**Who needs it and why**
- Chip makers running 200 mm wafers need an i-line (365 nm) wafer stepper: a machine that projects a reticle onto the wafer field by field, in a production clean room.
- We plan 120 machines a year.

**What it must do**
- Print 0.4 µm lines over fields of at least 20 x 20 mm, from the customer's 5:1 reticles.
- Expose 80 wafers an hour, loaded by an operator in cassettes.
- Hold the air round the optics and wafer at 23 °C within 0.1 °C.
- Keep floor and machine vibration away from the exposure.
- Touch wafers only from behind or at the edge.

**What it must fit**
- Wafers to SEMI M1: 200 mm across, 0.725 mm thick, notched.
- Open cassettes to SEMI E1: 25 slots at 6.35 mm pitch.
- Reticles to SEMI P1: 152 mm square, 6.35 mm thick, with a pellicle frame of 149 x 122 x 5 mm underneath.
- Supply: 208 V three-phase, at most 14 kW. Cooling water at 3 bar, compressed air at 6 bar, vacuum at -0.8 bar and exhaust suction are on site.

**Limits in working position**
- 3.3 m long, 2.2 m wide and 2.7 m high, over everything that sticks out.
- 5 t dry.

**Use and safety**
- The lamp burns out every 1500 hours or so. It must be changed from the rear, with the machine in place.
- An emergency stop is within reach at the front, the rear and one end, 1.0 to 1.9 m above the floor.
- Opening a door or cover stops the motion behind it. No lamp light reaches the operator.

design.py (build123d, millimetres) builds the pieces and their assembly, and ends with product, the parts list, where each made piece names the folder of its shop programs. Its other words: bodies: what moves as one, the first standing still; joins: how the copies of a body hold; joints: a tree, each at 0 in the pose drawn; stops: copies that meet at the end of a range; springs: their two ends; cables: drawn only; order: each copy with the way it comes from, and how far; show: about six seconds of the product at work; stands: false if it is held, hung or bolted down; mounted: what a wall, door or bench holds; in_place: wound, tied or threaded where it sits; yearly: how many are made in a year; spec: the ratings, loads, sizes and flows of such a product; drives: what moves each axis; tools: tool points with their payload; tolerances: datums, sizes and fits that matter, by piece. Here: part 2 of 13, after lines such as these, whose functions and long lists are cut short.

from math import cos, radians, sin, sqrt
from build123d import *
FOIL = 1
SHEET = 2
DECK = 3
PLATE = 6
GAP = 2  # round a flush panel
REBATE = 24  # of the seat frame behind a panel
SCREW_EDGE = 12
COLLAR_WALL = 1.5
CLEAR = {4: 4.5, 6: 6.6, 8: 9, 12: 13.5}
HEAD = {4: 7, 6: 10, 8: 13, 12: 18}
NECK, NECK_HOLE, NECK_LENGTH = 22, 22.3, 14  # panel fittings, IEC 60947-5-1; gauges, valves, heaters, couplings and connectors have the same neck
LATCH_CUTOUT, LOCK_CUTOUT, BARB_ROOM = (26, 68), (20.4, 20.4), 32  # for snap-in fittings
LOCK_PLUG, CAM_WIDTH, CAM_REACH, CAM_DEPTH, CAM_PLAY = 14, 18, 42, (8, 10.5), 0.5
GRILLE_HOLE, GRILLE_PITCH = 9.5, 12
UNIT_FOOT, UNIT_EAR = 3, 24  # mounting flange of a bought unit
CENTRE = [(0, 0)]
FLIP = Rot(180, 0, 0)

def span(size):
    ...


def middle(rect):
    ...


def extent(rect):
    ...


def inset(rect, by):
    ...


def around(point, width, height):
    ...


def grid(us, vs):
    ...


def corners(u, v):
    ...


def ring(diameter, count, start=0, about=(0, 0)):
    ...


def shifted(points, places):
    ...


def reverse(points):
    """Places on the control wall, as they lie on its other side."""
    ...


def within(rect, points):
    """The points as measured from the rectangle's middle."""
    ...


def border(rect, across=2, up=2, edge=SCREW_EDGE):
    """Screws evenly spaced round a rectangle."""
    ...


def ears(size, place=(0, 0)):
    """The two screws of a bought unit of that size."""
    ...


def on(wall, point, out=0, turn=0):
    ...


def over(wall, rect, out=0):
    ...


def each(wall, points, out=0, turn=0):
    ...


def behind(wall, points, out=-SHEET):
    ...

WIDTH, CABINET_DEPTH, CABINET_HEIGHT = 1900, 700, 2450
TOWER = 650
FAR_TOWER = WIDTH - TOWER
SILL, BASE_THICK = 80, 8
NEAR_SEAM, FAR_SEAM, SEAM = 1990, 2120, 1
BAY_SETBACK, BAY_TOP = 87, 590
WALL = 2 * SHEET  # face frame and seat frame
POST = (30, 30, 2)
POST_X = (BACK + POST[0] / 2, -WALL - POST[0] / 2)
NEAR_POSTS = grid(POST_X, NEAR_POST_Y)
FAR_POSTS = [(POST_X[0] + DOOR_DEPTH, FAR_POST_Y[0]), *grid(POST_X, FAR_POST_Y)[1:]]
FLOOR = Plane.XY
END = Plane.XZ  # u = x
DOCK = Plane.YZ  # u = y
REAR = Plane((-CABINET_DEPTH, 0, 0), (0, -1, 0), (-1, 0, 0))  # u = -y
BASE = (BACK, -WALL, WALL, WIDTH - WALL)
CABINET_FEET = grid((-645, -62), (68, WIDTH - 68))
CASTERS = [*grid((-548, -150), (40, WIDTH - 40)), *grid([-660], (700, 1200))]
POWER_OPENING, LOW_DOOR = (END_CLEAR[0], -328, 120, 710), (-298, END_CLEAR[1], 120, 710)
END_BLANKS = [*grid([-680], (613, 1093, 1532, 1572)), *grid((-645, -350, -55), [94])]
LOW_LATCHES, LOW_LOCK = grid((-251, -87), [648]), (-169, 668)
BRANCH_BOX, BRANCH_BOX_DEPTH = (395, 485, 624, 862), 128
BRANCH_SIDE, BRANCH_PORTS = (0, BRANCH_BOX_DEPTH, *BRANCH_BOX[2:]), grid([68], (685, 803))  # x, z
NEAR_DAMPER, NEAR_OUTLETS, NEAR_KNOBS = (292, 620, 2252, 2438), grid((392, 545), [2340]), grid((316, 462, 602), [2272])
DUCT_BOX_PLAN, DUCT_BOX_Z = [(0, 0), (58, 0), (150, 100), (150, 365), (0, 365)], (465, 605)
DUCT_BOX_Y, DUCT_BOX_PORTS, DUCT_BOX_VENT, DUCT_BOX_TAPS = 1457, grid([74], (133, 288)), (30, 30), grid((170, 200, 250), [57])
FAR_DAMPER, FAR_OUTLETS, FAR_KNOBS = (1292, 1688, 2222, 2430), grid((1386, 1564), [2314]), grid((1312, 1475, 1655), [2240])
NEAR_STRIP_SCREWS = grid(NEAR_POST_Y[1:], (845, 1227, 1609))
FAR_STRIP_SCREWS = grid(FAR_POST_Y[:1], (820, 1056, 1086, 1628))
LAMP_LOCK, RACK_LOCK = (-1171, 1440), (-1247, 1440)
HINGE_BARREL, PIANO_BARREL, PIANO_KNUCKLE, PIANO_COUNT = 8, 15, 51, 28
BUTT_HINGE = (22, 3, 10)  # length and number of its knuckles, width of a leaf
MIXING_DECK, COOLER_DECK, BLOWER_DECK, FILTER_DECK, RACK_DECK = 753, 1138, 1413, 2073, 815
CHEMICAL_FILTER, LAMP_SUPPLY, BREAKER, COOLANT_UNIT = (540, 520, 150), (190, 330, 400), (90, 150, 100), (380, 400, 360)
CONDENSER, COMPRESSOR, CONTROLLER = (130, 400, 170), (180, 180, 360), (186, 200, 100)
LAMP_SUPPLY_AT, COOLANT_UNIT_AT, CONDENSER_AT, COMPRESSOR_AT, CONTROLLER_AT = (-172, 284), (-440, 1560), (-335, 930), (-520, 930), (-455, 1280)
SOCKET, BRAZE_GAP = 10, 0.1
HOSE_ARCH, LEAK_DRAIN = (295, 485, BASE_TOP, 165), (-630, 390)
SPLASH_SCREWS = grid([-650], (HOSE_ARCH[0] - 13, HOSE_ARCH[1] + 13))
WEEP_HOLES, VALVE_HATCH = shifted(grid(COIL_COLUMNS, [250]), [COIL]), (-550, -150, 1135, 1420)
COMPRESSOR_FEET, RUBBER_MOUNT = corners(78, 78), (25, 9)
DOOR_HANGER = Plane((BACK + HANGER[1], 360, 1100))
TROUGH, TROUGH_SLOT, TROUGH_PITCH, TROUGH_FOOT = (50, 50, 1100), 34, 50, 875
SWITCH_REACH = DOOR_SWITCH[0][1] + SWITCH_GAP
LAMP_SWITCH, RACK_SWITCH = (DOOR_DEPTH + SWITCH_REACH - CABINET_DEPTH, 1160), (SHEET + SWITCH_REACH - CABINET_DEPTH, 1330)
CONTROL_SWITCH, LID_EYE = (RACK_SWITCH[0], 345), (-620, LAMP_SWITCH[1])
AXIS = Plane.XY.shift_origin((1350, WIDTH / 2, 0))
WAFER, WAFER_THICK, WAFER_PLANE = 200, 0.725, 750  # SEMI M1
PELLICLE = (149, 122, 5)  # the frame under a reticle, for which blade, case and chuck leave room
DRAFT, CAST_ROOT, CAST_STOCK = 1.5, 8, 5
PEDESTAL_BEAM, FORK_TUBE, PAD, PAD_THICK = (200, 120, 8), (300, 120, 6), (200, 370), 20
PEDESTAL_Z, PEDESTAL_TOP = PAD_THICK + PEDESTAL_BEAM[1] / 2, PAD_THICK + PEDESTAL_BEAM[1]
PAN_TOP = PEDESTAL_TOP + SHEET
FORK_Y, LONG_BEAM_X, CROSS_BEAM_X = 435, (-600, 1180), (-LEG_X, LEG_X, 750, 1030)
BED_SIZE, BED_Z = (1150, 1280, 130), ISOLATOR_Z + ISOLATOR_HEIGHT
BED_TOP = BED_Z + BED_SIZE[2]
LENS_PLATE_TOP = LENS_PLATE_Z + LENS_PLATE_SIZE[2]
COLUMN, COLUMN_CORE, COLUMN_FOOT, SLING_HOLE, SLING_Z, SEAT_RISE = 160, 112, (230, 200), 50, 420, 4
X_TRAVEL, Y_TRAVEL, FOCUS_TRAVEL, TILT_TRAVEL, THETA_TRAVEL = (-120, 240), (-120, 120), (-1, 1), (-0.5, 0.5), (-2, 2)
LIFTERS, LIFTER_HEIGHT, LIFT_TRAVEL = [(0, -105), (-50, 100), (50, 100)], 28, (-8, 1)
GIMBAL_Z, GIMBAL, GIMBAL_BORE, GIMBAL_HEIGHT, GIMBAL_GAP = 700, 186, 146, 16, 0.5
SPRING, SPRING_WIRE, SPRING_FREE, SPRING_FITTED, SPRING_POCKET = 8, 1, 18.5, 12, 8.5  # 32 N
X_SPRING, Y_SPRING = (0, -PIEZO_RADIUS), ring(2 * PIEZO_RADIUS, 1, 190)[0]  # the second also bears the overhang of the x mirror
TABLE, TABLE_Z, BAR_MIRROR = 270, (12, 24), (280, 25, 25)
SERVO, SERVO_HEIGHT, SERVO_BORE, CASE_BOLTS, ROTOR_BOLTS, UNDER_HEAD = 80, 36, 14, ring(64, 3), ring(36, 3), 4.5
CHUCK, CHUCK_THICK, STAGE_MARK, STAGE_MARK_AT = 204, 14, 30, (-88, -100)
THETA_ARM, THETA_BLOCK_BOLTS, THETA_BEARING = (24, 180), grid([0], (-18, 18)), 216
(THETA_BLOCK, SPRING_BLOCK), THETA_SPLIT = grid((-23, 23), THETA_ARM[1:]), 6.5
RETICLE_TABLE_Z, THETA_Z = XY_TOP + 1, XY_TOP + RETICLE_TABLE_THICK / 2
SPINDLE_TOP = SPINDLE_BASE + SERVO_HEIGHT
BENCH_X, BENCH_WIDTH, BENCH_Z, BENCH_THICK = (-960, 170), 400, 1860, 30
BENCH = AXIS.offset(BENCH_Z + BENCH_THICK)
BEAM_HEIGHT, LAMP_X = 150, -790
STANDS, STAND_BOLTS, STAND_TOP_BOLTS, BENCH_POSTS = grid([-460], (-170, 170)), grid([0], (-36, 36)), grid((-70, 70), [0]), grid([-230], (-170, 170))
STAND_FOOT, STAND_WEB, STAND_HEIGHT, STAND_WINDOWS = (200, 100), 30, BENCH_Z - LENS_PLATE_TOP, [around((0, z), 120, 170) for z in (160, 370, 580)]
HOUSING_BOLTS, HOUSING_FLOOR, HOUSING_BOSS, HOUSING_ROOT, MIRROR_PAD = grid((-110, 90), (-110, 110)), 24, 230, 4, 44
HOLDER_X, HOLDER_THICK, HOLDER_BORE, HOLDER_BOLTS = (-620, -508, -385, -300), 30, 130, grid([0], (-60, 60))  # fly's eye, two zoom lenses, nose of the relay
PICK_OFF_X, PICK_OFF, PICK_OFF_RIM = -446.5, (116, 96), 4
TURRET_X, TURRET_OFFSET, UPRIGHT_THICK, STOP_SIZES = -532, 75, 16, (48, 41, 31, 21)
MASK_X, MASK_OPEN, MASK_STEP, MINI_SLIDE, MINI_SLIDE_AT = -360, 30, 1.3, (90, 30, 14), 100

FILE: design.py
MASK = Plane(BENCH.origin + Vector(MASK_X + UPRIGHT_THICK / 2, 0, BEAM_HEIGHT), (0, 1, 0), (1, 0, 0))
BLADE_SEATS = [on(MASK, (0, 0), -MASK_STEP * (k % 2), 90 * k) * Pos(MINI_SLIDE_AT, 0) for k in range(4)]
MINI_BOLTS, BLADE_BOLTS, BLADE_Z = grid((-32, 32), [0]), grid((7, 23), [0]), 20
BLADE_PLANE = MASK_X + UPRIGHT_THICK / 2 + BLADE_Z + (FOIL - MASK_STEP) / 2
UPRIGHT_BOLTS = shifted(HOLDER_BOLTS, grid((*HOLDER_X, PICK_OFF_X, TURRET_X, MASK_X), [0]))
BENCH_HOUSING_BOLTS = [*HOUSING_BOLTS, *[(LAMP_X - x, y) for x, y in HOUSING_BOLTS]]
HOOD_HEIGHT, HOOD_SCREWS, CAP_SCREWS = 328, grid((-600, -100), [-BENCH_THICK / 2]), grid((-935, -740), [-BENCH_THICK / 2])
HOOD_SEAM = -672  # behind the back panel and its boot
HOOD_HATCHES, HOOD_WALL = [around((x, 165), *extent(VALVE_HATCH)) for x in (-440, -35)], Plane(BENCH.origin - Vector(0, BENCH_WIDTH / 2 + SHEET), END.x_dir, END.z_dir)
HATCH_SCREWS = [point for rect in HOOD_HATCHES for point in border(rect)]
RETICLE_SCOPES, SCOPE_BOLTS, SCOPE_SEAT, RETICLE_MARK, DOSE_SENSOR = grid([0], (-170, 170)), grid((-18, 18), [0]), 8, 69, (PICK_OFF_X, -155)
LAMP = AXIS.shift_origin(AXIS.origin + Vector(LAMP_X, 0))
LAMP_HOUSE, LAMP_LIP, LAMP_EXHAUST, LAMP_FLOOR, ARC_Z, ELLIPSE_RIM = 330, 22, 560, 1150, 1400, 1470
LAMP_LID_Z = BENCH_Z - PLATE
LAMP_PLAN = around((0, 0), LAMP_HOUSE, LAMP_HOUSE)
LAMP_LID_BOLTS, ELLIPSE_BOLTS, LAMP_HALF, SHUTTER_AT = corners(140, 95), ring(292, 3, 60), 165, (51, 51)
LAMP_BACK = Plane(LAMP.origin - Vector(LAMP_HOUSE / 2, 0), (0, -1, 0), (-1, 0, 0))
LAMP_COVER = (-164, 164, LAMP_FLOOR - 5, LAMP_LID_Z + 5)
SHUTTER_VANE, LAMP_APERTURE, BAFFLE_Z = 220, 50, (BENCH_Z - 20, BENCH_Z - 40)  # two collars make a baffle from the lid to 2 over the vane, which laps its bore by 14
LAMP_INLET, SHUTTER_GLAND = (-135, -130), (SHUTTER_AT[1], LAMP_LID_Z - 22)
LAMP_EARTH = (LAMP_INLET[0] + 80, LAMP_INLET[1])
IGNITER, IGNITER_AT = (44, 110, 70), (45, -139)  # on the floor, in the inlet air beside the light trap
IGNITER_BOLTS = shifted([(v, u) for u, v in ears(IGNITER)], [IGNITER_AT])
LAMP_STAGE, LAMP_RAM, LAMP_SHIFT = (60, 70, 60), 30, 3
SOCKET_TOP = ARC_Z - LAMP_HALF - LAMP_FLOOR + PLATE
LIGHT_TRAP, TRAP_GAP, TRAP_RIM, FLOOR_VENTS = around((0, 0), 230, 230), 40, 16, ring(170, 6)
LAMP_THERMOSTAT, DRAUGHT_SWITCH = (-40, 1800), (-40, 1710)
SHELF_EYE, *SHELF_VENTS = corners(132, 132)
LAMP_FRONT = DOCK.offset(LAMP.origin.X + LAMP_HOUSE / 2).shift_origin(LAMP.origin + Vector(LAMP_HOUSE / 2, 0))
LAMP_OUTLET, LAMP_HOSE, COLLAR_STAND = LAMP.origin + Vector(0, 0, LAMP_FLOOR + LAMP_EXHAUST), (102, 1, 55), 18

# Wiring of the body: one trunk rises in three ducts to the illuminator, another lies on the pedestal and rises through two wells in the bed
DUCT_LENGTH, DUCT_SCREWS, DUCT_LAND, TRUNK_Y, LANE = 700, (20, 680), 60, 362, 7
FRONT_LAND, STAND_LAND = BED_SIZE[0] / 2 - CAST_STOCK - 1, STAND_FOOT[0] / 2 - SEAT_RISE
FRONT_DUCT, STAND_DUCT = (FRONT_LAND, TRUNK_Y, BED_TOP - 50), (STANDS[1][0] + STAND_LAND, STANDS[1][1], LENS_PLATE_TOP + 30)
PLATE_DUCT, BENCH_EYE = (FRONT_LAND - 30, TRUNK_Y, LENS_PLATE_TOP), (STAND_DUCT[0] + 14, STAND_DUCT[1])
BODY_DUCTS = [AXIS.location * place for place in (Pos(FRONT_DUCT) * Rot(0, 0, -90), Pos(PLATE_DUCT) * Rot(90, -90, 0), Pos(STAND_DUCT) * Rot(0, 0, -90))]
PEDESTAL_TROUGH = on(AXIS, (304, TROUGH[2] / 2), PAN_TOP).position
LOOP_Y, BED_WELL, WELL_DEPTH, WELL_CORNER = 500, ((230, 324), 80), 45, 10
CLAMP, CLAMP_WALL, SENSOR_RUN, SENSOR_BRANCH, BRIDGE_RUN = (72, 14, 16), 3, 265, 250, 275
CLAMP_RISE, LOOP_CLAMPS = CLAMP[2] / 2, grid([sum(X_TRAVEL) / 2], span(2 * LOOP_Y))
SENSOR_CLAMPS, BRANCH_CLAMP, BRIDGE_CLAMPS = grid((-80, 430), [SENSOR_RUN]), (SENSOR_BRANCH, -60), grid((-130, 150), [BRIDGE_RUN])

# ---- Loaders, on the pedestal's front
FLOOR_PAN, FLOOR_PAN_RIM, WELD_ROOM = (708, 2585, 61, WIDTH - 61), 12, 8
LOADER = Plane.XY.offset(PEDESTAL_TOP)
MAST, LEG = (120, 80, 6), (50, 50, 3)
RAIL_HEIGHT, RAIL_FLANGE, CARRIAGE, CARRIAGE_WIDTH, CARRIAGE_TOP, CARRIAGE_BOLTS = 30, 6, 80, 60, 42, corners(25, 20)
LINK, LINK_THICK, BLADE_REACH, BLADE_ROOT, BLADE_THICK = 130, 12, 210, 8, 2.4
LINK_FLOOR, BRACKET_WEB, BRACKET_ROOT, BRACKET_NOSE, WEB_EYE, WEB_EYE_Z = 3, 10, 9, 40, 20, -24
HEAD_RECESS, RECESS_CORNER = 16, 4
WAFER_FORK, RETICLE_FORK, BLADE_SHOULDER = (84, 56), (145, PELLICLE[1] + 3), 110  # over the prongs, between them
AIRWAY, AIRWAY_DEPTH, AIRWAY_LAND, AIRWAY_FOIL = 3, 1.2, 8, 0.3  # a vacuum groove, shut by a bonded foil
SUCTION_SLOT, SUCTION_DEPTH, SUCTION_HOLE, TUBE_PORT = (16, 6), 0.4, 2, 4
RETICLE_PADS, PAD_RISE = grid((BLADE_REACH - 40, BLADE_REACH + 20), span(sum(RETICLE_FORK) / 2)), 0.4
ARM_STEP, FOLDED = SERVO_HEIGHT + LINK_THICK, 100  # degrees by which the upper arm stands off the line of reach
LINK_EYES = grid((0, LINK / 2, LINK), [0])  # the cables weave through them
WAFER_ROBOT, WAFER_LIFT, WAFER_OVERHANG, WAFER_DROP, WAFER_MAST_TOP = (2130, 585, 610), (-10, 190), 57, 280, 600
RETICLE_ROBOT, RETICLE_LIFT, RETICLE_OVERHANG, RETICLE_DROP, RETICLE_MAST_TOP = (2100, 400, 1600), (-335, 365), 198, 52, 1980
CASSETTE_REACH, CASSETTE_TURNS, CASSETTE_Z = 365, (-30, 30), 720
CASSETTES = [Pos(*WAFER_ROBOT[:2], CASSETTE_Z) * Rot(0, 0, turn) * Pos(CASSETTE_REACH, 0) for turn in CASSETTE_TURNS]
SLOTS, SLOT_PITCH, FIRST_SLOT, SLOT_WIDTH = 25, 6.35, 25.4, 1.7  # SEMI E1
CASSETTE_FOOT, CASSETTE_HEIGHT = ((-70, 105), 226), 203
CASSETTE_TABLE, CASSETTE_TABLE_THICK, CASSETTE_LEGS = (2310, 2588, 215, 955), 6, grid([2450], (330, 830))
NEST_THICK, NEST_PLAY, NEST_SCREWS = 4, 0.4, [*grid([2570], (235, 935)), (2570, WAFER_ROBOT[1])]
CASSETTE_SENSORS, SENSOR_PITCH = [tuple((place * Pos(60, 0)).position)[:2] for place in CASSETTES], 1
ALIGNER_TABLE, ALIGNER_TABLE_THICK, ALIGNER_LEGS = (1860, 2550, 865, 1180), 12, grid((1975, 2505), [1050])
ALIGNER = Plane.XY.shift_origin((WAFER_ROBOT[0], WIDTH / 2, 0)).offset(WAFER_PLANE - CHUCK_THICK - SPINDLE_TOP)
LEG_DROP = CASSETTE_Z - CASSETTE_TABLE_THICK - ALIGNER.origin.Z + ALIGNER_TABLE_THICK  # the lower table's legs are welded to the flanks of the cross beams
HAND_AT, HAND_TRAVEL, HAND_Z, NOTCH_SENSOR = (350, 170), (-550, 0), WAFER_PLANE - 6, ring(264, 1, -30)[0]
HAND_STEP, HAND_SUCTION = WAFER / 2 + 6, grid([-30], span(sum(WAFER_FORK) / 2))
HAND_LIFT, HAND_CARRY = (-1, 8), 7.5  # it waits low under the robot's blade, and carries the wafer over the chuck
HAND_INLET = (HAND_AT[0] - 25, HAND_AT[1])
HAND_AIRWAYS = [[HAND_INLET, (HAND_AT[0] - 50, HAND_AT[1]), (125, 0), (60, 0)], *[[(60, 0), (-x, y), (x, y)] for x, y in HAND_SUCTION]]
RISER_HEIGHT, RISER_BOLTS = HAND_Z - ALIGNER.origin.Z - CARRIAGE_TOP - LIFTER_HEIGHT + HAND_LIFT[1] - LIFT_TRAVEL[1], CARRIAGE_BOLTS[1:3]
ALIGNER_CHUCK, ALIGNER_RECESS = 50, (20, 0.5)
LIBRARY, LIBRARY_Z, LIBRARY_SLOTS, LIBRARY_PITCH, LIBRARY_FIRST = (2450, 400), 1300, 17, 42, 106
RETICLE_CASE, LIBRARY_SIDE, LIBRARY_HEIGHT, LIBRARY_GROOVE = (190, 186, 34), 14, 830, 5
LIBRARY_Y, CASE_PLAY = (RETICLE_CASE[1] + LIBRARY_SIDE + 1) / 2 - LIBRARY_GROOVE, 2.5
SHELF_LEVELS = [LIBRARY_Z + LIBRARY_FIRST + LIBRARY_PITCH * k for k in range(LIBRARY_SLOTS)]
LIBRARY_BOLTS, LIBRARY_THREAD, RETICLE_CASES = corners(70, LIBRARY_Y), 17, 10
CASE_WALL, CASE_LEDGE, CASE_NEST, CASE_TOE = 3, 12, 5, 2
LOAD_LEVEL = SHELF_LEVELS[1]  # cases are changed behind the door; the robot stores their reticles in the ten above


def arm_joints(robot):
    """Seats of the shoulder, elbow and wrist servos, each turned like the link that carries it."""
    shoulder = Pos(*robot)
    elbow = shoulder * Rot(0, 0, FOLDED) * Pos(LINK, 0, ARM_STEP)
    return shoulder, elbow, elbow * Rot(0, 0, -2 * FOLDED) * Pos(LINK, 0, ARM_STEP)


def lift_face(robot, overhang, drop):
    """The mast's face under the lift's carriage; its x points up."""
    return Plane((robot[0], robot[1] - overhang - CARRIAGE_TOP, robot[2] - drop), (0, 0, 1), (0, 1, 0))


def rail_bolts(travel):
    return grid((travel[0] - CARRIAGE / 2, travel[1] + CARRIAGE / 2), (-37, 37))


def case_screws(seat, under_head=UNDER_HEAD):
    return behind(Plane(seat), CASE_BOLTS, -under_head)


def rotor_screws(rotor, under_head=UNDER_HEAD):
    return each(Plane(rotor), ROTOR_BOLTS, SERVO_HEIGHT + under_head)


ARM_TURNS = (FOLDED, -2 * FOLDED, FOLDED)
WAFER_SEATS, RETICLE_SEATS = arm_joints(WAFER_ROBOT), arm_joints(RETICLE_ROBOT)
WAFER_ROTORS = [seat * Rot(0, 0, turn) for seat, turn in zip(WAFER_SEATS, ARM_TURNS)]
RETICLE_ROTORS = [seat * Rot(0, 0, turn) for seat, turn in zip(RETICLE_SEATS, ARM_TURNS)]
WAFER_RAIL, RETICLE_RAIL = lift_face(WAFER_ROBOT, WAFER_OVERHANG, WAFER_DROP), lift_face(RETICLE_ROBOT, RETICLE_OVERHANG, RETICLE_DROP)
MASTS = [(rail.origin.X, rail.origin.Y - MAST[1] / 2) for rail in (WAFER_RAIL, RETICLE_RAIL)]
MAST_BACK, MAST_CLAMPS = RETICLE_RAIL.origin.Y - MAST[1], (400, 900, 1400)
HAND_RAIL = ALIGNER.shift_origin(ALIGNER.origin + Vector(*HAND_AT))
HAND_ROOT = Pos(HAND_RAIL.origin.X, HAND_RAIL.origin.Y, HAND_Z)
HAND_SEAT = Plane(on(HAND_RAIL, (0, 0), CARRIAGE_TOP + RISER_HEIGHT, 90))
GIMBAL_CENTRE = on(AXIS, (0, 0), GIMBAL_Z)
FLEXURES = [*[GIMBAL_CENTRE * Rot(turn, 0, 0) * Pos(0, 0, GIMBAL_BORE / 2) for turn in (-90, 90)], *[GIMBAL_CENTRE * Rot(0, turn, 0) * Pos(0, 0, GIMBAL / 2 + GIMBAL_GAP) for turn in (-90, 90)]]
SPRING_SEATS = [GIMBAL_CENTRE * Pos(*Y_SPRING, TABLE_Z[0] - SPRING_FITTED), GIMBAL_CENTRE * Pos(*X_SPRING, -GIMBAL_HEIGHT / 2 - SPRING_FITTED),
                on(AXIS, (THETA_ARM[0] / 2, THETA_ARM[1] - THETA_SPLIT), THETA_Z) * Rot(0, 90, 0)]
SHUTTER_SEAT = on(LAMP, SHUTTER_AT, LAMP_LID_Z) * FLIP


# ---- Chamber. It stands undocked from the cabinet; the hoses between them are off.
UNDOCKED, CHAMBER_DEPTH, CHAMBER_HEIGHT, CHAMBER_SILL = 700, 1900, 2280, 110
FRONT_X, CHAMBER_EAVES = UNDOCKED + CHAMBER_DEPTH, CHAMBER_HEIGHT - SHEET
FRONT = DOCK.offset(FRONT_X)  # u = y
RIGHT = Plane((FRONT_X, WIDTH, 0), (-1, 0, 0), (0, 1, 0))  # u from the front
LEFT = Plane((FRONT_X, 0, 0), (-1, 0, 0), (0, 1, 0))  # the right side's pieces, turned over
CHAMBER_REAR = Plane((UNDOCKED + SHEET, 0, 0), (0, -1, 0), (-1, 0, 0))  # u = -y
PILLAR, PILLAR_ROUND, PILLAR_RETURN, PILLAR_Z, GIRDER = (100, 50, 4), 24, 35, 95, (50, 50, 3)
GIRDER_Y = (WALL + GIRDER[0] / 2, WIDTH - WALL - GIRDER[0] / 2)
REAR_POST_X = UNDOCKED + WALL + GIRDER[0] / 2
GIRDER_Z = (CHAMBER_SILL + GIRDER[0] / 2, CHAMBER_EAVES - GIRDER[0] / 2)
CROSS_GIRDERS = [(REAR_POST_X, GIRDER_Z[1]), (2250, GIRDER_Z[1])]
PILLARS, SILL_FEET, FOOT_BOSS = grid([FRONT_X - PILLAR[0] / 2], (PILLAR[1] / 2, WIDTH - PILLAR[1] / 2)), grid((790, 1780), GIRDER_Y), 20
CHAMBER_FEET, PEDESTAL_FOOT = SILL_FEET + PILLARS, (CROSS_BEAM_X[-1] + (PEDESTAL_BEAM[0] + PILLAR[1]) / 2, 0)
FRONT_GIRDER = (FRONT_X - WALL - GIRDER[0] / 2, 1175)
CHAMBER_ROOF = (UNDOCKED, FRONT_X, 0, WIDTH)

# Front
FLARE = 1  # a seat frame reaches so far into the round of a pillar, where it is welded
FRONT_SEAT = (PILLAR[1] - FLARE, WIDTH - PILLAR[1] + FLARE, 130, CHAMBER_EAVES)
KICK_PANEL, WAFER_FILLER, DESK_PANEL = (53, 1846, 130, 683), (53, 222, 689, 1140), (964, 1846, 689, 816)
UPPER_PANEL, CONSOLE_DOOR, FASCIA = (716, 1845, 1591, CHAMBER_EAVES), (1706, 1845, 1147, 1585), (53, 1703, 1147, CHAMBER_EAVES)
STUDDED = [KICK_PANEL, UPPER_PANEL]
WAFER_PORT, RETICLE_PORT, LIBRARY_WINDOW = (222, 947, 686, 1144), (218, 583, 1304, 1597), (218, 583, 1599, CHAMBER_EAVES)
LIBRARY_SCREWS = border(LIBRARY_WINDOW, 2, 3)
GLAZING, PIVOT_GAP, PIVOT_AXIS, PIVOT_INSET = 5, 5, (1, 8), 30
WAFER_DOOR = (WAFER_PORT[0] + PIVOT_GAP, middle(WAFER_PORT)[0] - 1.5, WAFER_PORT[2] + 3, WAFER_PORT[3] - 3)
WAFER_DOOR_Y = (middle(WAFER_DOOR)[0], 2 * middle(WAFER_PORT)[0] - middle(WAFER_DOOR)[0])
RETICLE_DOOR = (RETICLE_PORT[0] + PIVOT_GAP, *inset(RETICLE_PORT, GAP)[1:])
LEFT_PIVOTS, RIGHT_PIVOTS = (grid([y], inset(WAFER_PORT, PIVOT_INSET)[2:]) for y in WAFER_PORT[:2])
RETICLE_PIVOTS, PIVOT_SCREW = grid(RETICLE_PORT[:1], inset(RETICLE_PORT, PIVOT_INSET)[2:]), 8
PIVOT_SCREWS = shifted(LEFT_PIVOTS + RETICLE_PIVOTS, [(-PIVOT_SCREW, 0)]) + shifted(RIGHT_PIVOTS, [(PIVOT_SCREW, 0)])
MULLION = (WAFER_PORT[1], 962, 689, 1140)
GRIP, WAFER_GRIPS, RETICLE_GRIP = (150, 28), grid((506, 662), [1139]), (579, 1518)
STRIKE, STRIKE_THICK, WAFER_STRIKE_Z = (28, 20), 0.5, (704, 1063)
STRIKES = [*each(FRONT, grid(WAFER_DOOR[1:2], WAFER_STRIKE_Z)), *each(FRONT, grid([sum(WAFER_PORT[:2]) - WAFER_DOOR[1]], WAFER_STRIKE_Z), 0, 180),
           on(FRONT, (RETICLE_DOOR[1], RETICLE_DOOR[2] + STRIKE[1] / 2))]
FLAP, FLAP_OPENING, FLAP_LATCH = (964, 1846, 822, 1140), (984, 1826, 826, 1132), (1412, 1112)
FLAP_HINGE, FLAP_KNUCKLE, FLAP_KNUCKLES = (middle(FLAP)[0], (DESK_PANEL[3] + FLAP[2]) / 2), 80, 11
DESK_STUDS = grid(inset(DESK_PANEL, 116)[:2], inset(DESK_PANEL, SCREW_EDGE)[2:])
FRONT_STUDS, STUD_HOLE = DESK_STUDS + [point for rect in STUDDED for point in border(rect)], 5
KEYBOARD, KEYBOARD_WELL = (1170, 1640, 890, 1060), 44
CONSOLE_OPENING, CONSOLE_HINGES = (600, 1694, 1246, 1572), grid([CONSOLE_DOOR[1] + 1], (1182, 1550))
CONSOLE_PLATE, CONSOLE_OUT = inset(CONSOLE_OPENING, -14), -WALL
DISK_UNIT, SCREEN, MONITOR_PLATE, MONITOR = (627, 749, 1266, 1535), (765, 1105, 1265, 1545), (1129, 1298, 1268, 1542), (1150, 1275, 1272, 1416)
SCREEN_GLASS, KEY_PLATE = (797, 1082, 1288, 1524), (1302, 1683, 1270, 1545)
KEY_Y, KEY_Z = (1346, 1424, 1500, 1574, 1650), (1516, 1448, 1378, 1306)
RED_KEYS = [(KEY_Y[i], KEY_Z[k]) for i, k in ((1, 0), (2, 0), (1, 1), (2, 2), (4, 2))]
GREEN_KEYS = [(KEY_Y[i], KEY_Z[k]) for i, k in ((0, 1), (3, 2))]
WHITE_KEYS = [(KEY_Y[i], KEY_Z[k]) for i, k in ((3, 0), (4, 0), (2, 1), (3, 1), (4, 1), (0, 2), (1, 2), (4, 3))] + [(1380, 1340), (1380, 1304), (1265, 1513)]
JOYSTICKS, BUZZER = grid(KEY_Y[2:4], KEY_Z[3:]), (KEY_Y[0], KEY_Z[0])
ROUND_KEYS, SQUARE_KEYS, KEY_CUTOUT = [*RED_KEYS, *GREEN_KEYS, *JOYSTICKS], [BUZZER, *WHITE_KEYS], (24, 18)
BEZEL, BEZEL_LAP, MONITOR_FACE = 9, 14, ((-42, 54), (-24, 60))
FRONT_STOP, FRONT_LOCK, READER_HOOD, READER_REACH = (652, 1723), (660, 2094), (604, 710, 1810, 1972), 90
FRONT_FITTINGS = [FRONT_STOP, middle(READER_HOOD)]

# Sides
SIDE_SEAT = (PILLAR[0] - FLARE, CHAMBER_DEPTH - SHEET, CHAMBER_SILL, CHAMBER_EAVES)
FRONT_SIDE, REAR_SIDE = (PILLAR[0], 946, CHAMBER_SILL, CHAMBER_EAVES), (826, CHAMBER_DEPTH, CHAMBER_SILL, CHAMBER_EAVES)
FRONT_SIDE_STEP, REAR_SIDE_STEP = (730, 946, 1018, CHAMBER_EAVES), (826, 952, CHAMBER_SILL, 1060)
SIDE_TABS = [(FRONT_SIDE[1], REAR_SIDE_STEP[1], z, z + 6) for z in (120, 560, 1000)]
UPPER_COVER, HATCH, RACK_COVER = (120, 708, 1215, 2255), (175, 680, 1015, 1105), (165, 888, 140, 935)
LENS_COVERS, STAGE_COVER = [(850, 1362, 1078, 2238), (1362, 1874, 1078, 2238)], (985, 1830, 130, 1045)
SIDE_COVERS = [UPPER_COVER, RACK_COVER, *LENS_COVERS, STAGE_COVER]
SIDE_WINDOW = (205, 850, 225, 790)
UPPER_LATCHES, RACK_LATCHES, STAGE_LATCHES = grid((170, 658), [2010]), grid((236, 817), [872]), grid((1060, 1755), [982])
LENS_LATCHES = grid((897, 1315, 1409, 1827), [1965])
LOCK_DROP, COVER_HEAD = 53, LENS_COVERS[0][3]
UPPER_LOCK, WINDOW_LOCK, *LENS_LOCKS, STAGE_LOCK = [(middle(rect)[0], min(rect[3], COVER_HEAD) - LOCK_DROP) for rect in SIDE_COVERS]
SIDE_LOCKS = [UPPER_LOCK, *LENS_LOCKS, STAGE_LOCK, WINDOW_LOCK]
HOOK, HOOK_SLOPE, HOOK_RISE, HEAD_REBATE = (200, 22, 25), 30, 50, 20  # length, leg and tongue
COVER_SEATS = [(*inset(rect, REBATE)[:2], rect[2] + HOOK_RISE, min(rect[3], COVER_HEAD) - HEAD_REBATE) for rect in SIDE_COVERS]
HOOKS = [(middle(seat)[0], seat[2]) for seat in COVER_SEATS]
SWITCH_ASIDE = 150
HEAD_SWITCHES = grid([middle(rect)[0] + SWITCH_ASIDE for rect in (UPPER_COVER, *LENS_COVERS)], [CHAMBER_EAVES - GIRDER[1]])
SILL_SWITCHES = grid([middle(rect)[0] + SWITCH_ASIDE for rect in (STAGE_COVER, RACK_COVER)], [CHAMBER_SILL + GIRDER[1]])
SIDE_SHELF, SIDE_SHELF_Z = (1700, 2450, 1620, WIDTH - WALL), (200, 565, 715)
SHELF_POSTS = grid(inset(SIDE_SHELF, -POST[0] / 2)[:2], [SIDE_SHELF[3] - POST[1] / 2])
LIBRARY_DECK = (2345, FRONT_X - WALL, WALL, 580)
AMPLIFIER, PNEUMATIC_UNIT, COMPUTER = (230, 560, 290), (200, 520, 95), (230, 440, 70)

# Rear, roof and filters
BACK_PANEL, LAMP_OPENING = (WALL + GAP - WIDTH, -WALL - GAP, CHAMBER_SILL, CHAMBER_EAVES - GAP), (-1162, -738, 1075, 2228)
BACK_SCREW_Z = range(203, 2200, 660)
BACK_SCREWS = grid([-y for y in GIRDER_Y], BACK_SCREW_Z)
BACK_RIBS, RIB_FOOT = (615, WIDTH - 615), CHAMBER_SILL + 40  # tubes inside the back panel, beside the lamp opening; a girder outside stiffens its foot
HEAD_SCREW_Y = (300, *BACK_RIBS, WIDTH - 300)
RIM_SCREWS = reverse(grid(GIRDER_Y, GIRDER_Z[:1]) + grid(HEAD_SCREW_Y, GIRDER_Z[1:]))
STAGE_FILTER, STAGE_PLENUM_DEPTH, FILTER_THICK, FILTER_RIM = (-1255, -645, 500, 957), 60, 66, 22
STAGE_FILTER_SCREWS, FILTER_SCREWS = border(STAGE_FILTER, 3, 3), (5, 3)
CEILING_FILTERS, PLENUM_DEPTH = [around((1390, y), 1175, 575) for y in (390, 1510)], 90
LOADER_PLENUM, LOADER_FILTER = (CEILING_FILTERS[0][1], 2565, CEILING_FILTERS[0][2], CEILING_FILTERS[1][3]), around((2271, 1130), 575, 1175)
PLENUM_PORT = (480, 50)
LUG_REACH, LUG_AXIS, CHAMBER_EARTH_Z = 24, 5, 220
CHAMBER_EARTH = Pos(REAR_POST_X, GIRDER_Y[1] - GIRDER[1] / 2, CHAMBER_EARTH_Z) * Rot(90, 0, 0)
ROOF_HOODS, ROOF_HOOD_HEIGHT = [around((921, (one[0] + other[0]) / 2), 282, 350) for one, other in (NEAR_OUTLETS, FAR_OUTLETS)], 168
ROOF_OPENINGS = [inset((CEILING_FILTERS[0][0], *hood[1:]), 10) for hood in ROOF_HOODS]
NEAR_INLETS, FAR_INLETS = ([(y, CHAMBER_HEIGHT + DECK + size / 2) for y, _ in outlets] for outlets, size in ((NEAR_OUTLETS, 125), (FAR_OUTLETS, 150)))  # as low as the roof allows
CHAMBER_SOCKETS, CHAMBER_COUPLINGS = grid([-1765], (300, 250, 200)), grid([-1765], (355, 410))

# Docking. At work the cabinet's face stands DOCK_GAP behind the back panel, with its shelf and boxes in that gap, and no metal touches.
# Each of its collars then faces one of the same size on the chamber, and a soft sleeve joins the two. The port box's two small ports stay open for fresh air.
DOCK_GAP, SLEEVE_ROOM = 200, 100
DOCKED_X = CHAMBER_REAR.origin.X - DOCK_GAP
SUPPLY_TRUNK, TRUNK_PASSAGE, DUCT_RIM = (STAGE_FILTER[1], -450, 610, 1650), (630, 940), 12
BRANCH_DROP = 32  # these two sleeves dip under the near light strip
BRANCH_INLET_Y, BRANCH_INLET_DEPTH, BRANCH_MATES = 700, 132, shifted(BRANCH_PORTS, [(DOCKED_X, -BRANCH_DROP)])
BRANCH_INLET = (-BRANCH_INLET_Y - 220, -BRANCH_INLET_Y, BRANCH_BOX[2] - BRANCH_DROP, BRANCH_BOX[3] - BRANCH_DROP)
EXHAUST_BOX_Z, EXHAUST_BOX_DEPTH = DUCT_BOX_Z[1] + SLEEVE_ROOM, 194
EXHAUST_BOX = (-1835, -1515, EXHAUST_BOX_Z, EXHAUST_BOX_Z + 320)

EXHAUST_MATES, CRATE_EXHAUST, COMPUTER_EXHAUST, HOSE_STUB = shifted(DUCT_BOX_PORTS, [(DOCKED_X, DUCT_BOX_Y)]), (1758, 770), (1680, 750), 20
CRATE_STUB, COMPUTER_STUB = (0, 240), (COMPUTER_EXHAUST[0] - middle(SIDE_SHELF)[1], COMPUTER_EXHAUST[1] - SIDE_SHELF_Z[2])
LAMP_BOOT, BOOT_PLAY = (-WIDTH / 2, *inset(LAMP_OPENING, -20)[1:]), 0.3
GAP_COVER_FLANGE, STOWED_Y, STOWED_STEP, STOWING_SCREWS = 36, 1260, 8, grid([-1380], inset(BACK_PANEL, 500)[2:])
GAP_SCREW_X, GAP_COVER_LAP, STOWED_RISE = UNDOCKED + 15, 24, GIRDER[1]
NUT_THICK = 3.2  # the stowed covers stand on the foot girder, against two weld nuts
GAP_SCREWS = grid([GAP_SCREW_X], range(263, 2200, 620))
GAP_SCREW_HOLES = [(FRONT_X - x, z) for x, z in GAP_SCREWS]

# Wiring of chamber and loaders
SILL_TROUGH = (REAR_POST_X + 40, GIRDER_Y[1] - (GIRDER[0] + TROUGH[0]) / 2, CHAMBER_SILL)
DESK_TROUGH = (FRONT_GIRDER[0] - (GIRDER[0] + TROUGH[0]) / 2, 1700, FRONT_GIRDER[1] - GIRDER[1] / 2)
LOADER_TROUGH, TABLE_EYE, WELL_EYE = (2270, 1240, PAN_TOP), (2215, 950), (1720, 850)
GIRDER_TOP = FRONT_GIRDER[1] + GIRDER[1] / 2
KEY_INTERFACE, KEY_INTERFACE_AT = (40, 420, 40), (FRONT_GIRDER[0], 1460)
*WAFER_SWITCHES, RETICLE_SWITCH = grid([FRONT_X - GLAZING - STRIKE_THICK - SWITCH_REACH], (568, 601, 566))
CONSOLE_SWITCH = (FRONT_X - SHEET - SWITCH_REACH, 1745)
DOOR_SWITCHES = [on(FLOOR, LAMP_SWITCH, BAY_TOP, 180), on(FLOOR, RACK_SWITCH, RACK_DECK - DECK, 180) * FLIP, on(FLOOR, CONTROL_SWITCH, DOOR_HANGER.origin.Z, 180),
                 *behind(FLOOR, WAFER_SWITCHES, CASSETTE_Z - CASSETTE_TABLE_THICK), on(FLOOR, RETICLE_SWITCH, LIBRARY_Z), on(FLOOR, CONSOLE_SWITCH, GIRDER_TOP)]

LAMP_COVER_SWITCH, LOW_SWITCH, LOW_SWITCH_Z = (GIRDER_Y[0] - SHEET - LAMP_HOUSE / 2, 60), (LOW_DOOR[1] - 169, GIRDER_Y[0]), 600
LOW_HANGER = Plane(Pos(*LOW_SWITCH, LOW_SWITCH_Z) * Rot(0, 0, 90) * Pos(DOOR_HANGER.origin.X - CONTROL_SWITCH[0], DOOR_HANGER.origin.Y - CONTROL_SWITCH[1]))
COVER_SWITCHES = [*[on(FLOOR, (FRONT_X - u, y), z, turn) * Rot(180 * ((u, z) in HEAD_SWITCHES), 0, 0) for y, turn in zip(GIRDER_Y, (-90, 90)) for u, z in HEAD_SWITCHES + SILL_SWITCHES],
                  on(FLOOR, LOW_SWITCH, LOW_SWITCH_Z, -90), on(LAMP, LAMP_COVER_SWITCH, LAMP_FLOOR, 180)]

# Each key lock by the body that carries it
LOCKS = {"rack door fold": on(REAR, RACK_LOCK), "lamp door": on(REAR, LAMP_LOCK, 0, 90), "low door": on(END, LOW_LOCK), "frame": on(FRONT, FRONT_LOCK),
         **{f"{side} {name} cover": on(wall, point) * Rot(0, turn, 0) for name, point in zip(("upper", "lens", "rear", "stage", "window"), SIDE_LOCKS)
            for side, wall, turn in (("right", RIGHT, 0), ("left", LEFT, 180))}}


def to_the_sides(points, z):
    """Places about the optical axis, each with its +y toward the nearer side."""
    return [on(AXIS, point, z, 180 * (point[1] < 0)) for point in points]


def on_the_left(points):
    return [place * Rot(0, 180, 0) for place in each(LEFT, points)]


# ---- Features, used inside a BuildPart. A size is a width about the origin, or (from, to).


def block(x, y, z, at=CENTRE, mode=Mode.ADD):
    (x0, x1), (y0, y1), (z0, z1) = span(x), span(y), span(z)
    with Locations(*[(x0 + u, y0 + v, z0) for u, v in at]):
        Box(x1 - x0, y1 - y0, z1 - z0, align=Align.MIN, mode=mode)


def notch(x, y, z, at=CENTRE):
    block(x, y, z, at, Mode.SUBTRACT)


def pad(x, y, z, radius, at=CENTRE, plane=Plane.XY, mode=Mode.ADD):
    rect, (z0, z1) = (*span(x), *span(y)), span(z)
    with BuildSketch(plane.offset(z0)) as outline:
        with Locations(*shifted([middle(rect)], at)):
            RectangleRounded(*extent(rect), radius)
    extrude(outline.sketch, amount=z1 - z0, dir=plane.z_dir, mode=mode)


def pocket(x, y, z, radius, at=CENTRE, plane=Plane.XY):
    pad(x, y, z, radius, at, plane, Mode.SUBTRACT)


def drafted(size, z, radius, at=CENTRE, mode=Mode.SUBTRACT):
    """A pocket or the body of a casting. It narrows from the first level to the second, where its edges are rounded."""
    with BuildPart(mode=Mode.PRIVATE) as form:
        with BuildSketch(Plane((0, 0, z[0]), (1, 0, 0), (0, 0, z[1] - z[0]))):
            RectangleRounded(*size, radius) if size else Circle(radius)
        extrude(amount=abs(z[1] - z[0]), taper=DRAFT)
        fillet(form.faces().sort_by_distance((0, 0, z[1]))[0].edges(), CAST_ROOT)
    with Locations(*at):
        add(form.part, mode=mode)


def parted(outline, width, windows=()):
    """A casting drawn both ways from its parting at y = 0."""
    with BuildSketch(Plane.XZ) as section:
        Polygon(*outline, align=None)
        fillet(section.vertices(), CAST_STOCK - 0.5)
        for window in windows:
            with Locations(middle(window)):
                RectangleRounded(*extent(window), 25, mode=Mode.SUBTRACT)
    half = extrude(section.sketch, amount=width / 2, taper=DRAFT, mode=Mode.PRIVATE)
    add([half, mirror(half, Plane.XZ, mode=Mode.PRIVATE)])


def faced(height):
    for plane in (Plane.XY, Plane.YX.offset(-height)):
        split(bisect_by=plane)


def groove(x, y, radius, width, z, at=CENTRE):
    with BuildSketch(Plane.XY.offset(z[0])) as band:
        with Locations(*at):
            RectangleRounded(x + width, y + width, radius + width / 2)
            RectangleRounded(x - width, y - width, radius - width / 2, mode=Mode.SUBTRACT)
    extrude(band.sketch, amount=z[1] - z[0], mode=Mode.SUBTRACT)


def prism(points, z, plane=Plane.XY, radius=0, mode=Mode.ADD):
    z0, z1 = span(z)
    with BuildSketch(plane.offset(z0)) as outline:
        Polygon(*points, align=None)
        if radius:
            fillet(outline.vertices(), radius)
    extrude(outline.sketch, amount=z1 - z0, dir=plane.z_dir, mode=mode)


def track(lines, width, z, mode=Mode.ADD):
    """A band with round ends along each line."""
    z0, z1 = span(z)
    with BuildSketch(Plane.XY.offset(z0)) as outline:
        for line in lines:
            for start, end in zip(line, line[1:]):
                SlotCenterPoint((Vector(start) + Vector(end)) / 2, end, width)
    extrude(outline.sketch, amount=z1 - z0, mode=mode)


def boss(diameter, along, at=CENTRE, axis="Z", mode=Mode.ADD):
    start, end = span(along)
    mid = (start + end) / 2
    places = {"X": lambda y, z: Pos(mid, y, z) * Rot(0, 90, 0), "Y": lambda x, z: Pos(x, mid, z) * Rot(90, 0, 0), "Z": lambda x, y: Pos(x, y, mid)}
    with Locations(*[places[axis](*point) for point in at]):
        Cylinder(diameter / 2, end - start, mode=mode)


def drill(diameter, along, at=CENTRE, axis="Z"):
    boss(diameter, along, at, axis, Mode.SUBTRACT)


def counterbore(screw, through, head, at, axis="Z"):
    drill(CLEAR[screw], through, at, axis)
    drill(HEAD[screw] + (1 if screw < 8 else 2), head, at, axis)


def hexagon(flats, z, mode=Mode.ADD):
    prism(ring(flats / cos(radians(30)), 6), z, mode=mode)


def turned(profile):
    with BuildSketch(Plane.XZ) as section:
        Polygon(*profile, align=None)
    revolve(section.sketch, Axis.Z)


def fold(line, width, plane=Plane.XY, thick=SHEET, radii=None):
    """A strip folded along a line; its metal lies to the left. The inside radii are one thickness, unless they are given."""
    points = [Vector(*point) for point in line]
    lefts = [Vector(a.Y - b.Y, b.X - a.X).normalized() for a, b in zip(points, points[1:])]
    pairs = list(zip([lefts[0], *lefts], [*lefts, lefts[-1]]))
    others = [point + (a + b) * (thick / (1 + a.dot(b))) for point, (a, b) in zip(points, pairs)]
    start, end = span(width)
    with BuildSketch(plane.offset(start)) as section:
        Polygon(*points, *others[::-1], align=None)
        for point, other, (a, b), radius in zip(points[1:-1], others[1:], pairs[1:], radii or [thick] * len(line)):
            inner, outer = (other, point) if a.cross(b).Z > 0 else (point, other)
            fillet(section.vertices().sort_by_distance(inner)[0], radius)
            fillet(section.vertices().sort_by_distance(outer)[0], radius + thick)
    extrude(section.sketch, amount=end - start, dir=plane.z_dir)


def pierce(rect, thick, holes, windows, lugs=()):
    for window in windows:
        notch(*extent(window), (-thick, 0), within(rect, [middle(window)]))
    for lug in lugs:
        block(*extent(lug), (-thick, 0), within(rect, [middle(lug)]))
    for diameter, points in (holes or {}).items():
        drill(diameter, (-thick, 0), within(rect, points))


# ---- Families of pieces


def sheet(rect, holes=None, windows=(), lugs=(), thick=SHEET):
    """A flat blank about its middle, its outer face on z = 0. Lugs are left standing in the windows."""
    with BuildPart() as piece:
        with BuildSketch():
            Rectangle(*extent(rect))
        extrude(amount=-thick)
        pierce(rect, thick, holes, windows, lugs)
    return piece.part


def panel(opening, screws, holes=None, windows=()):
    return sheet(inset(opening, GAP), {CLEAR[4]: screws, **(holes or {})}, windows)


def lift_off_panel(opening, holes, windows):
    """It stands on two lugs in its opening, and latches at the top."""
    lugs = [around((u, opening[2] + GAP), 60, 2 * GAP) for u in inset(opening, 60)[:2]]
    return sheet(inset(opening, GAP), holes, windows, lugs)


def rebates(*openings):
    return [inset(opening, REBATE) for opening in openings]


def cutouts(size, points):
    return [around(point, *size) for point in points]


def door_cutouts(lock, latches):
    return cutouts(LOCK_CUTOUT, [lock]) + cutouts(LATCH_CUTOUT, latches)


def pan(rect, depth, holes=None, windows=(), thick=SHEET):
    """A sheet with four flanges folded toward -z and close corners."""
    u, v = (size / 2 for size in extent(rect))
    bend, slit = 2 * thick, 0.2
    with BuildPart() as piece:
        fold([(u, -depth), (u, 0), (-u, 0), (-u, -depth)], 2 * (v - bend), Plane.XZ, thick)
        fold([(v, -depth), (v, 0), (-v, 0), (-v, -depth)], 2 * (u - bend), Plane.YZ, thick)
        block(thick, 2 * (v - thick - slit), (-depth, -bend), grid(span(2 * u - thick), [0]))
        block(2 * u, thick, (-depth, -bend), grid([0], span(2 * v - thick)))
        pierce(rect, thick, holes, windows)
    return piece.part


def tight_pan(rect, depth, holes=None, windows=()):
    """A pan whose flanges stop short of its corners, where they are seal-welded to square bars and leak-tested."""
    u, v = (size / 2 for size in extent(rect))
    with BuildPart() as piece:
        fold([(u, -depth), (u, 0), (-u, 0), (-u, -depth)], 2 * (v - WALL), Plane.XZ)
        fold([(v, -depth), (v, 0), (-v, 0), (-v, -depth)], 2 * (u - WALL), Plane.YZ)
        pierce(rect, SHEET, holes, windows)
    return piece.part


def pan_corners(*rects):
    return [corner for rect in rects for corner in grid(inset(rect, SHEET)[:2], inset(rect, SHEET)[2:])]


def fold_corner(corner, inward, height):
    """Where two upright walls of one blank meet, their square corner gives way to a bend."""
    (x, y), (u, v), bend = corner, inward, 2 * SHEET
    notch(bend, bend, height, [(x + u * SHEET, y + v * SHEET)])
    with BuildSketch(Plane((x + u * bend, y + v * bend, height[0]))) as quarter:
        Circle(bend)
        Circle(SHEET, mode=Mode.SUBTRACT)
        Rectangle(bend, bend, align=tuple(Align.MAX if side > 0 else Align.MIN for side in inward), mode=Mode.INTERSECT)
    extrude(quarter.sketch, amount=height[1] - height[0])


def wall_of(plane, rect, holes=None, windows=(), lugs=(), out=0):
    add(over(plane, rect, out) * sheet(rect, holes, windows, lugs))


def fold_rear_corners(depth, near, far):
    fold_corner((depth - CABINET_DEPTH, depth), (1, 1), near[2:])
    fold_corner((depth - CABINET_DEPTH, WIDTH - depth), (1, -1), far[2:])


def bend_reliefs(plan):
    return cutouts((WALL, WALL), grid(plan[:2], plan[2:]))


def punched(rect, punch, hits, holes):
    with BuildPart() as piece:
        outline = Face.make_rect(*extent(rect)).outer_wire()
        extrude(Face(outline, [punch.moved(Pos(*hit)) for hit in within(rect, hits)]), amount=SHEET, dir=(0, 0, -1))
        pierce(rect, SHEET, holes, ())
    return piece.part


def grille(rect, field, screws, pitch=GRILLE_PITCH, hole=GRILLE_HOLE):
    u0, u1, v0, v1 = inset(field, hole / 2)
    rise = pitch * sin(radians(60))
    hits = [(u0 + pitch * (i + row % 2 / 2), v0 + rise * row)
            for row in range(round((v1 - v0) / rise) + 1) for i in range(round((u1 - u0) / pitch) + 1 - row % 2)]
    return punched(rect, Wire.make_circle(hole / 2), hits, {CLEAR[4]: screws})


def slotted(rect, slot, hits, holes):
    with BuildSketch() as punch:
        SlotOverall(*slot)
    return punched(rect, punch.sketch.face().outer_wire(), hits, holes)


def folded(line, width, plane=Plane.XY, thick=SHEET):
    with BuildPart() as piece:
        fold(line, width, plane, thick)
    return piece.part


def bore(collar_size):
    return collar_size - 2 * COLLAR_WALL


def collar(diameter, length):
    with BuildPart() as piece:
        with BuildSketch():
            Circle(diameter / 2)
            Circle(bore(diameter) / 2, mode=Mode.SUBTRACT)
        extrude(amount=length)
    return piece.part


def tube(section, length):
    width, height, wall = section
    with BuildPart() as piece:
        with BuildSketch():
            RectangleRounded(width, height, 2 * wall)
            RectangleRounded(width - 2 * wall, height - 2 * wall, wall, mode=Mode.SUBTRACT)
        extrude(amount=length)
    return piece.part


def bent_tube(path, section):
    with BuildSketch(Plane(path @ 0, z_dir=path % 0)) as wall:
        Circle(section[0] / 2)
        Circle(section[0] / 2 - section[1], mode=Mode.SUBTRACT)
    sweep(wall.sketch, path)


def pipe(points, section):
    """A bent pipe, with its first end on the origin."""
    with BuildPart() as piece:
        with BuildLine() as centre:
            FilletPolyline(*[Vector(point) - points[0] for point in points], radius=section[2])
        bent_tube(centre.wire(), section)
    return piece.part


def u_bend(section, leg):
    radius = section[2]
    with BuildPart() as piece:
        with BuildLine(Plane.XZ) as centre:
            Line((-radius, 0), (-radius, leg))
            ThreePointArc((-radius, leg), (0, leg + radius), (radius, leg))
            Line((radius, leg), (radius, 0))
        bent_tube(Wire(centre.line.edges()), section)
    return piece.part


def straight_pipe(section, length):
    return flat_ring(section[0], section[0] - 2 * section[1], length)


def braze_socket(section, root, mouth, at=CENTRE, axis="Z"):
    """A stub on a bought unit, bored for the end of a pipe."""
    floor = mouth + SOCKET * (1 if root > mouth else -1)
    boss(section[0] + 4, tuple(sorted((root, mouth))), at, axis)
    drill(section[0] - 2 * section[1], tuple(sorted((root, mouth))), at, axis)
    drill(section[0] + BRAZE_GAP, tuple(sorted((floor, mouth))), at, axis)


def boxed_unit(size):
    """A bought unit in a case, with a mounting ear at each end."""
    with BuildPart() as piece:
        pad(size[0], size[1], (0, size[2]), 4)
        block(size[0] - 10, size[1] + 2 * UNIT_EAR, (0, UNIT_FOOT))
        drill(CLEAR[6], (0, UNIT_FOOT), ears(size))
    return piece.part


def fitting(*profile):
    """A round panel fitting: its outline in front of the panel, and the threaded neck behind."""
    with BuildPart() as piece:
        turned([(0, -NECK_LENGTH), (NECK / 2, -NECK_LENGTH), (NECK / 2, 0), *profile, (0, profile[-1][1])])
    return piece.part


def snap_neck(cutout, length):
    """The body of a fitting behind its panel, with a barb on each side."""
    block(cutout[0] - 0.4, cutout[1] - 0.4, (-length, 0))
    root, tip = cutout[0] / 2 - 0.2, cutout[0] / 2 + 0.5
    prism([(-root, -SHEET - 4), (root, -SHEET - 4), (tip, -SHEET), (-tip, -SHEET)], cutout[1] / 2, Plane.XZ)


def cap_screw(size, length):
    with BuildPart() as piece:
        head = HEAD[size] / 2
        turned([(0, -length), (size / 2, -length), (size / 2, 0), (head, 0), (head, size), (0, size)])
        hexagon(0.8 * size, (size / 2, size), Mode.SUBTRACT)
    return piece.part


def pan_screw(length):
    with BuildPart() as piece:
        turned([(0, -length), (2, -length), (2, 0), (4, 0), (4, 1.4), (2.5, 3.1), (0, 3.1)])
        notch(4, 1, (1.4, 3.1))
        notch(1, 4, (1.4, 3.1))
    return piece.part


def hinge_leaf(side, barrel, knuckle, count, width=6):
    """One leaf of a hinge along y, with every second knuckle. The leaf toward -x has the pin."""
    axis, play = [(0, barrel / 2 + 0.5)], 0.1
    with BuildPart() as piece:
        block(width, knuckle * count - play, (0, SHEET), [(side * (barrel + width) / 2, 0)])
        for k in range(side > 0, count, 2):
            along = (knuckle * (k - count / 2) + play / 2, knuckle * (k + 1 - count / 2) - play / 2)
            boss(barrel, along, axis, "Y")
            block(barrel / 2, along, (0.5, SHEET), [(side * (barrel / 4 + 1), 0)])
        if side < 0:
            boss(barrel / 2, knuckle * count - play, axis, "Y")
        else:
            drill(barrel / 2 + play, knuckle * count, axis, "Y")
    return piece.part


# ---- Hardware used throughout


def make_panel_screw():
    return pan_screw(8)


def make_screw_m4x12():
    return cap_screw(4, 12)


def make_screw_m6x10():
    return cap_screw(6, 10)


def make_screw_m6x20():
    return cap_screw(6, 20)


def make_screw_m6x80():
    return cap_screw(6, 80)


def make_screw_m6x110():
    return cap_screw(6, 110)


def make_screw_m8x30():
    return cap_screw(8, 30)


def make_screw_m12x45():
    return cap_screw(12, 45)


def make_panel_nut():
    with BuildPart() as piece:
        hexagon(27, (0, 5))
        drill(NECK, (0, 5))
    return piece.part


def make_stop_switch():
    return fitting((34, 0), (34, 22), (31, 22), (31, 4))


def make_stop_button():
    with BuildPart() as piece:
        turned([(0, 9.5), (30.5, 9.5), (30.5, 20), (26, 24), (8, 25), (7, 27), (0, 27)])
    return piece.part


def make_key_lock():
    with BuildPart() as piece:
        turned([(0, 0), (14.5, 0), (14.5, 3), (9, 7), (0, 7)])
        snap_neck(LOCK_CUTOUT, CAM_DEPTH[0] - 0.05)
        drill(LOCK_PLUG, (-CAM_DEPTH[0], 7))
    return piece.part


def make_lock_cam():
    """The lock's plug, with its tongue toward +y."""
    with BuildPart() as piece:
        track([[(0, 0), (0, CAM_REACH - CAM_WIDTH / 2)]], CAM_WIDTH, (-CAM_DEPTH[1], -CAM_DEPTH[0]))
        boss(LOCK_PLUG - 0.1, (-CAM_DEPTH[0], 7))
        notch(2, 9, (-4, 7))
    return piece.part


def make_flush_latch():
    """Without its sprung bolt"""
    with BuildPart() as piece:
        pad(33, 76, (0, 2.5), 2)
        snap_neck(LATCH_CUTOUT, NECK_LENGTH)
        pocket(20, (12, 30), (-10, 2.5), 2)
        pad(20, (-31, 10), (2.5, 3.5), 2)
    return piece.part


def make_hinge_frame_leaf():
    return hinge_leaf(-1, HINGE_BARREL, *BUTT_HINGE)


def make_hinge_door_leaf():
    return hinge_leaf(1, HINGE_BARREL, *BUTT_HINGE)


def make_levelling_foot():
    with BuildPart() as piece:
        turned([(0, 0), (30, 0), (30, 12), (14, 22), (8, 22), (8, 116), (0, 116)])
        hexagon(24, (22, 34))
        drill(9, (0, 22), [(0, 22)])  # floor anchor
    return piece.part


def make_collar_38():
    return collar(38, 20)


def make_collar_50():
    return collar(50, 20)


def make_collar_75():
    return collar(75, 40)


def make_collar_100():
    return collar(100, 42)


def make_collar_125():
    return collar(125, 42)


def make_long_collar_125():
    return collar(125, 58)


def make_collar_150():
    return collar(150, 40)


# ---- Cabinet: welded shell


def post_notches(posts):
    return [around(post, POST[0] + 2 * SHEET, POST[1]) for post in posts]


def make_cabinet_base():
    units = [*ears(LAMP_SUPPLY, LAMP_SUPPLY_AT), *ears(COOLANT_UNIT, COOLANT_UNIT_AT), *ears(CONDENSER, CONDENSER_AT), *shifted(COMPRESSOR_FEET, [COMPRESSOR_AT])]
    sockets = [around(post, *POST[:2]) for post in NEAR_POSTS + FAR_POSTS]
    recess = (-BAY_SETBACK - SHEET, 0, TOWER - SHEET, FAR_TOWER + SHEET)
    return sheet(BASE, {18: CABINET_FEET, 12: CASTERS, 6: units, 25: [LEAK_DRAIN], 4: SPLASH_SCREWS}, [recess, *sockets], thick=BASE_THICK)


def make_near_post():
    with BuildPart() as piece:
        add(tube(POST, NEAR_SEAM - DECK - SILL))
        drill(6, (-POST[1] / 2, 0), shifted(END_BLANKS[:4], [(-POST_X[0], -SILL)]), "Y")
        drill(6, (0, POST[0] / 2), [(0, z - SILL) for _, z in NEAR_STRIP_SCREWS], "X")
    return piece.part


def make_far_post():
    with BuildPart() as piece:
        add(tube(POST, FAR_SEAM - DECK - SILL))
        drill(6, (0, POST[0] / 2), [(0, z - SILL) for _, z in FAR_STRIP_SCREWS], "X")
    return piece.part
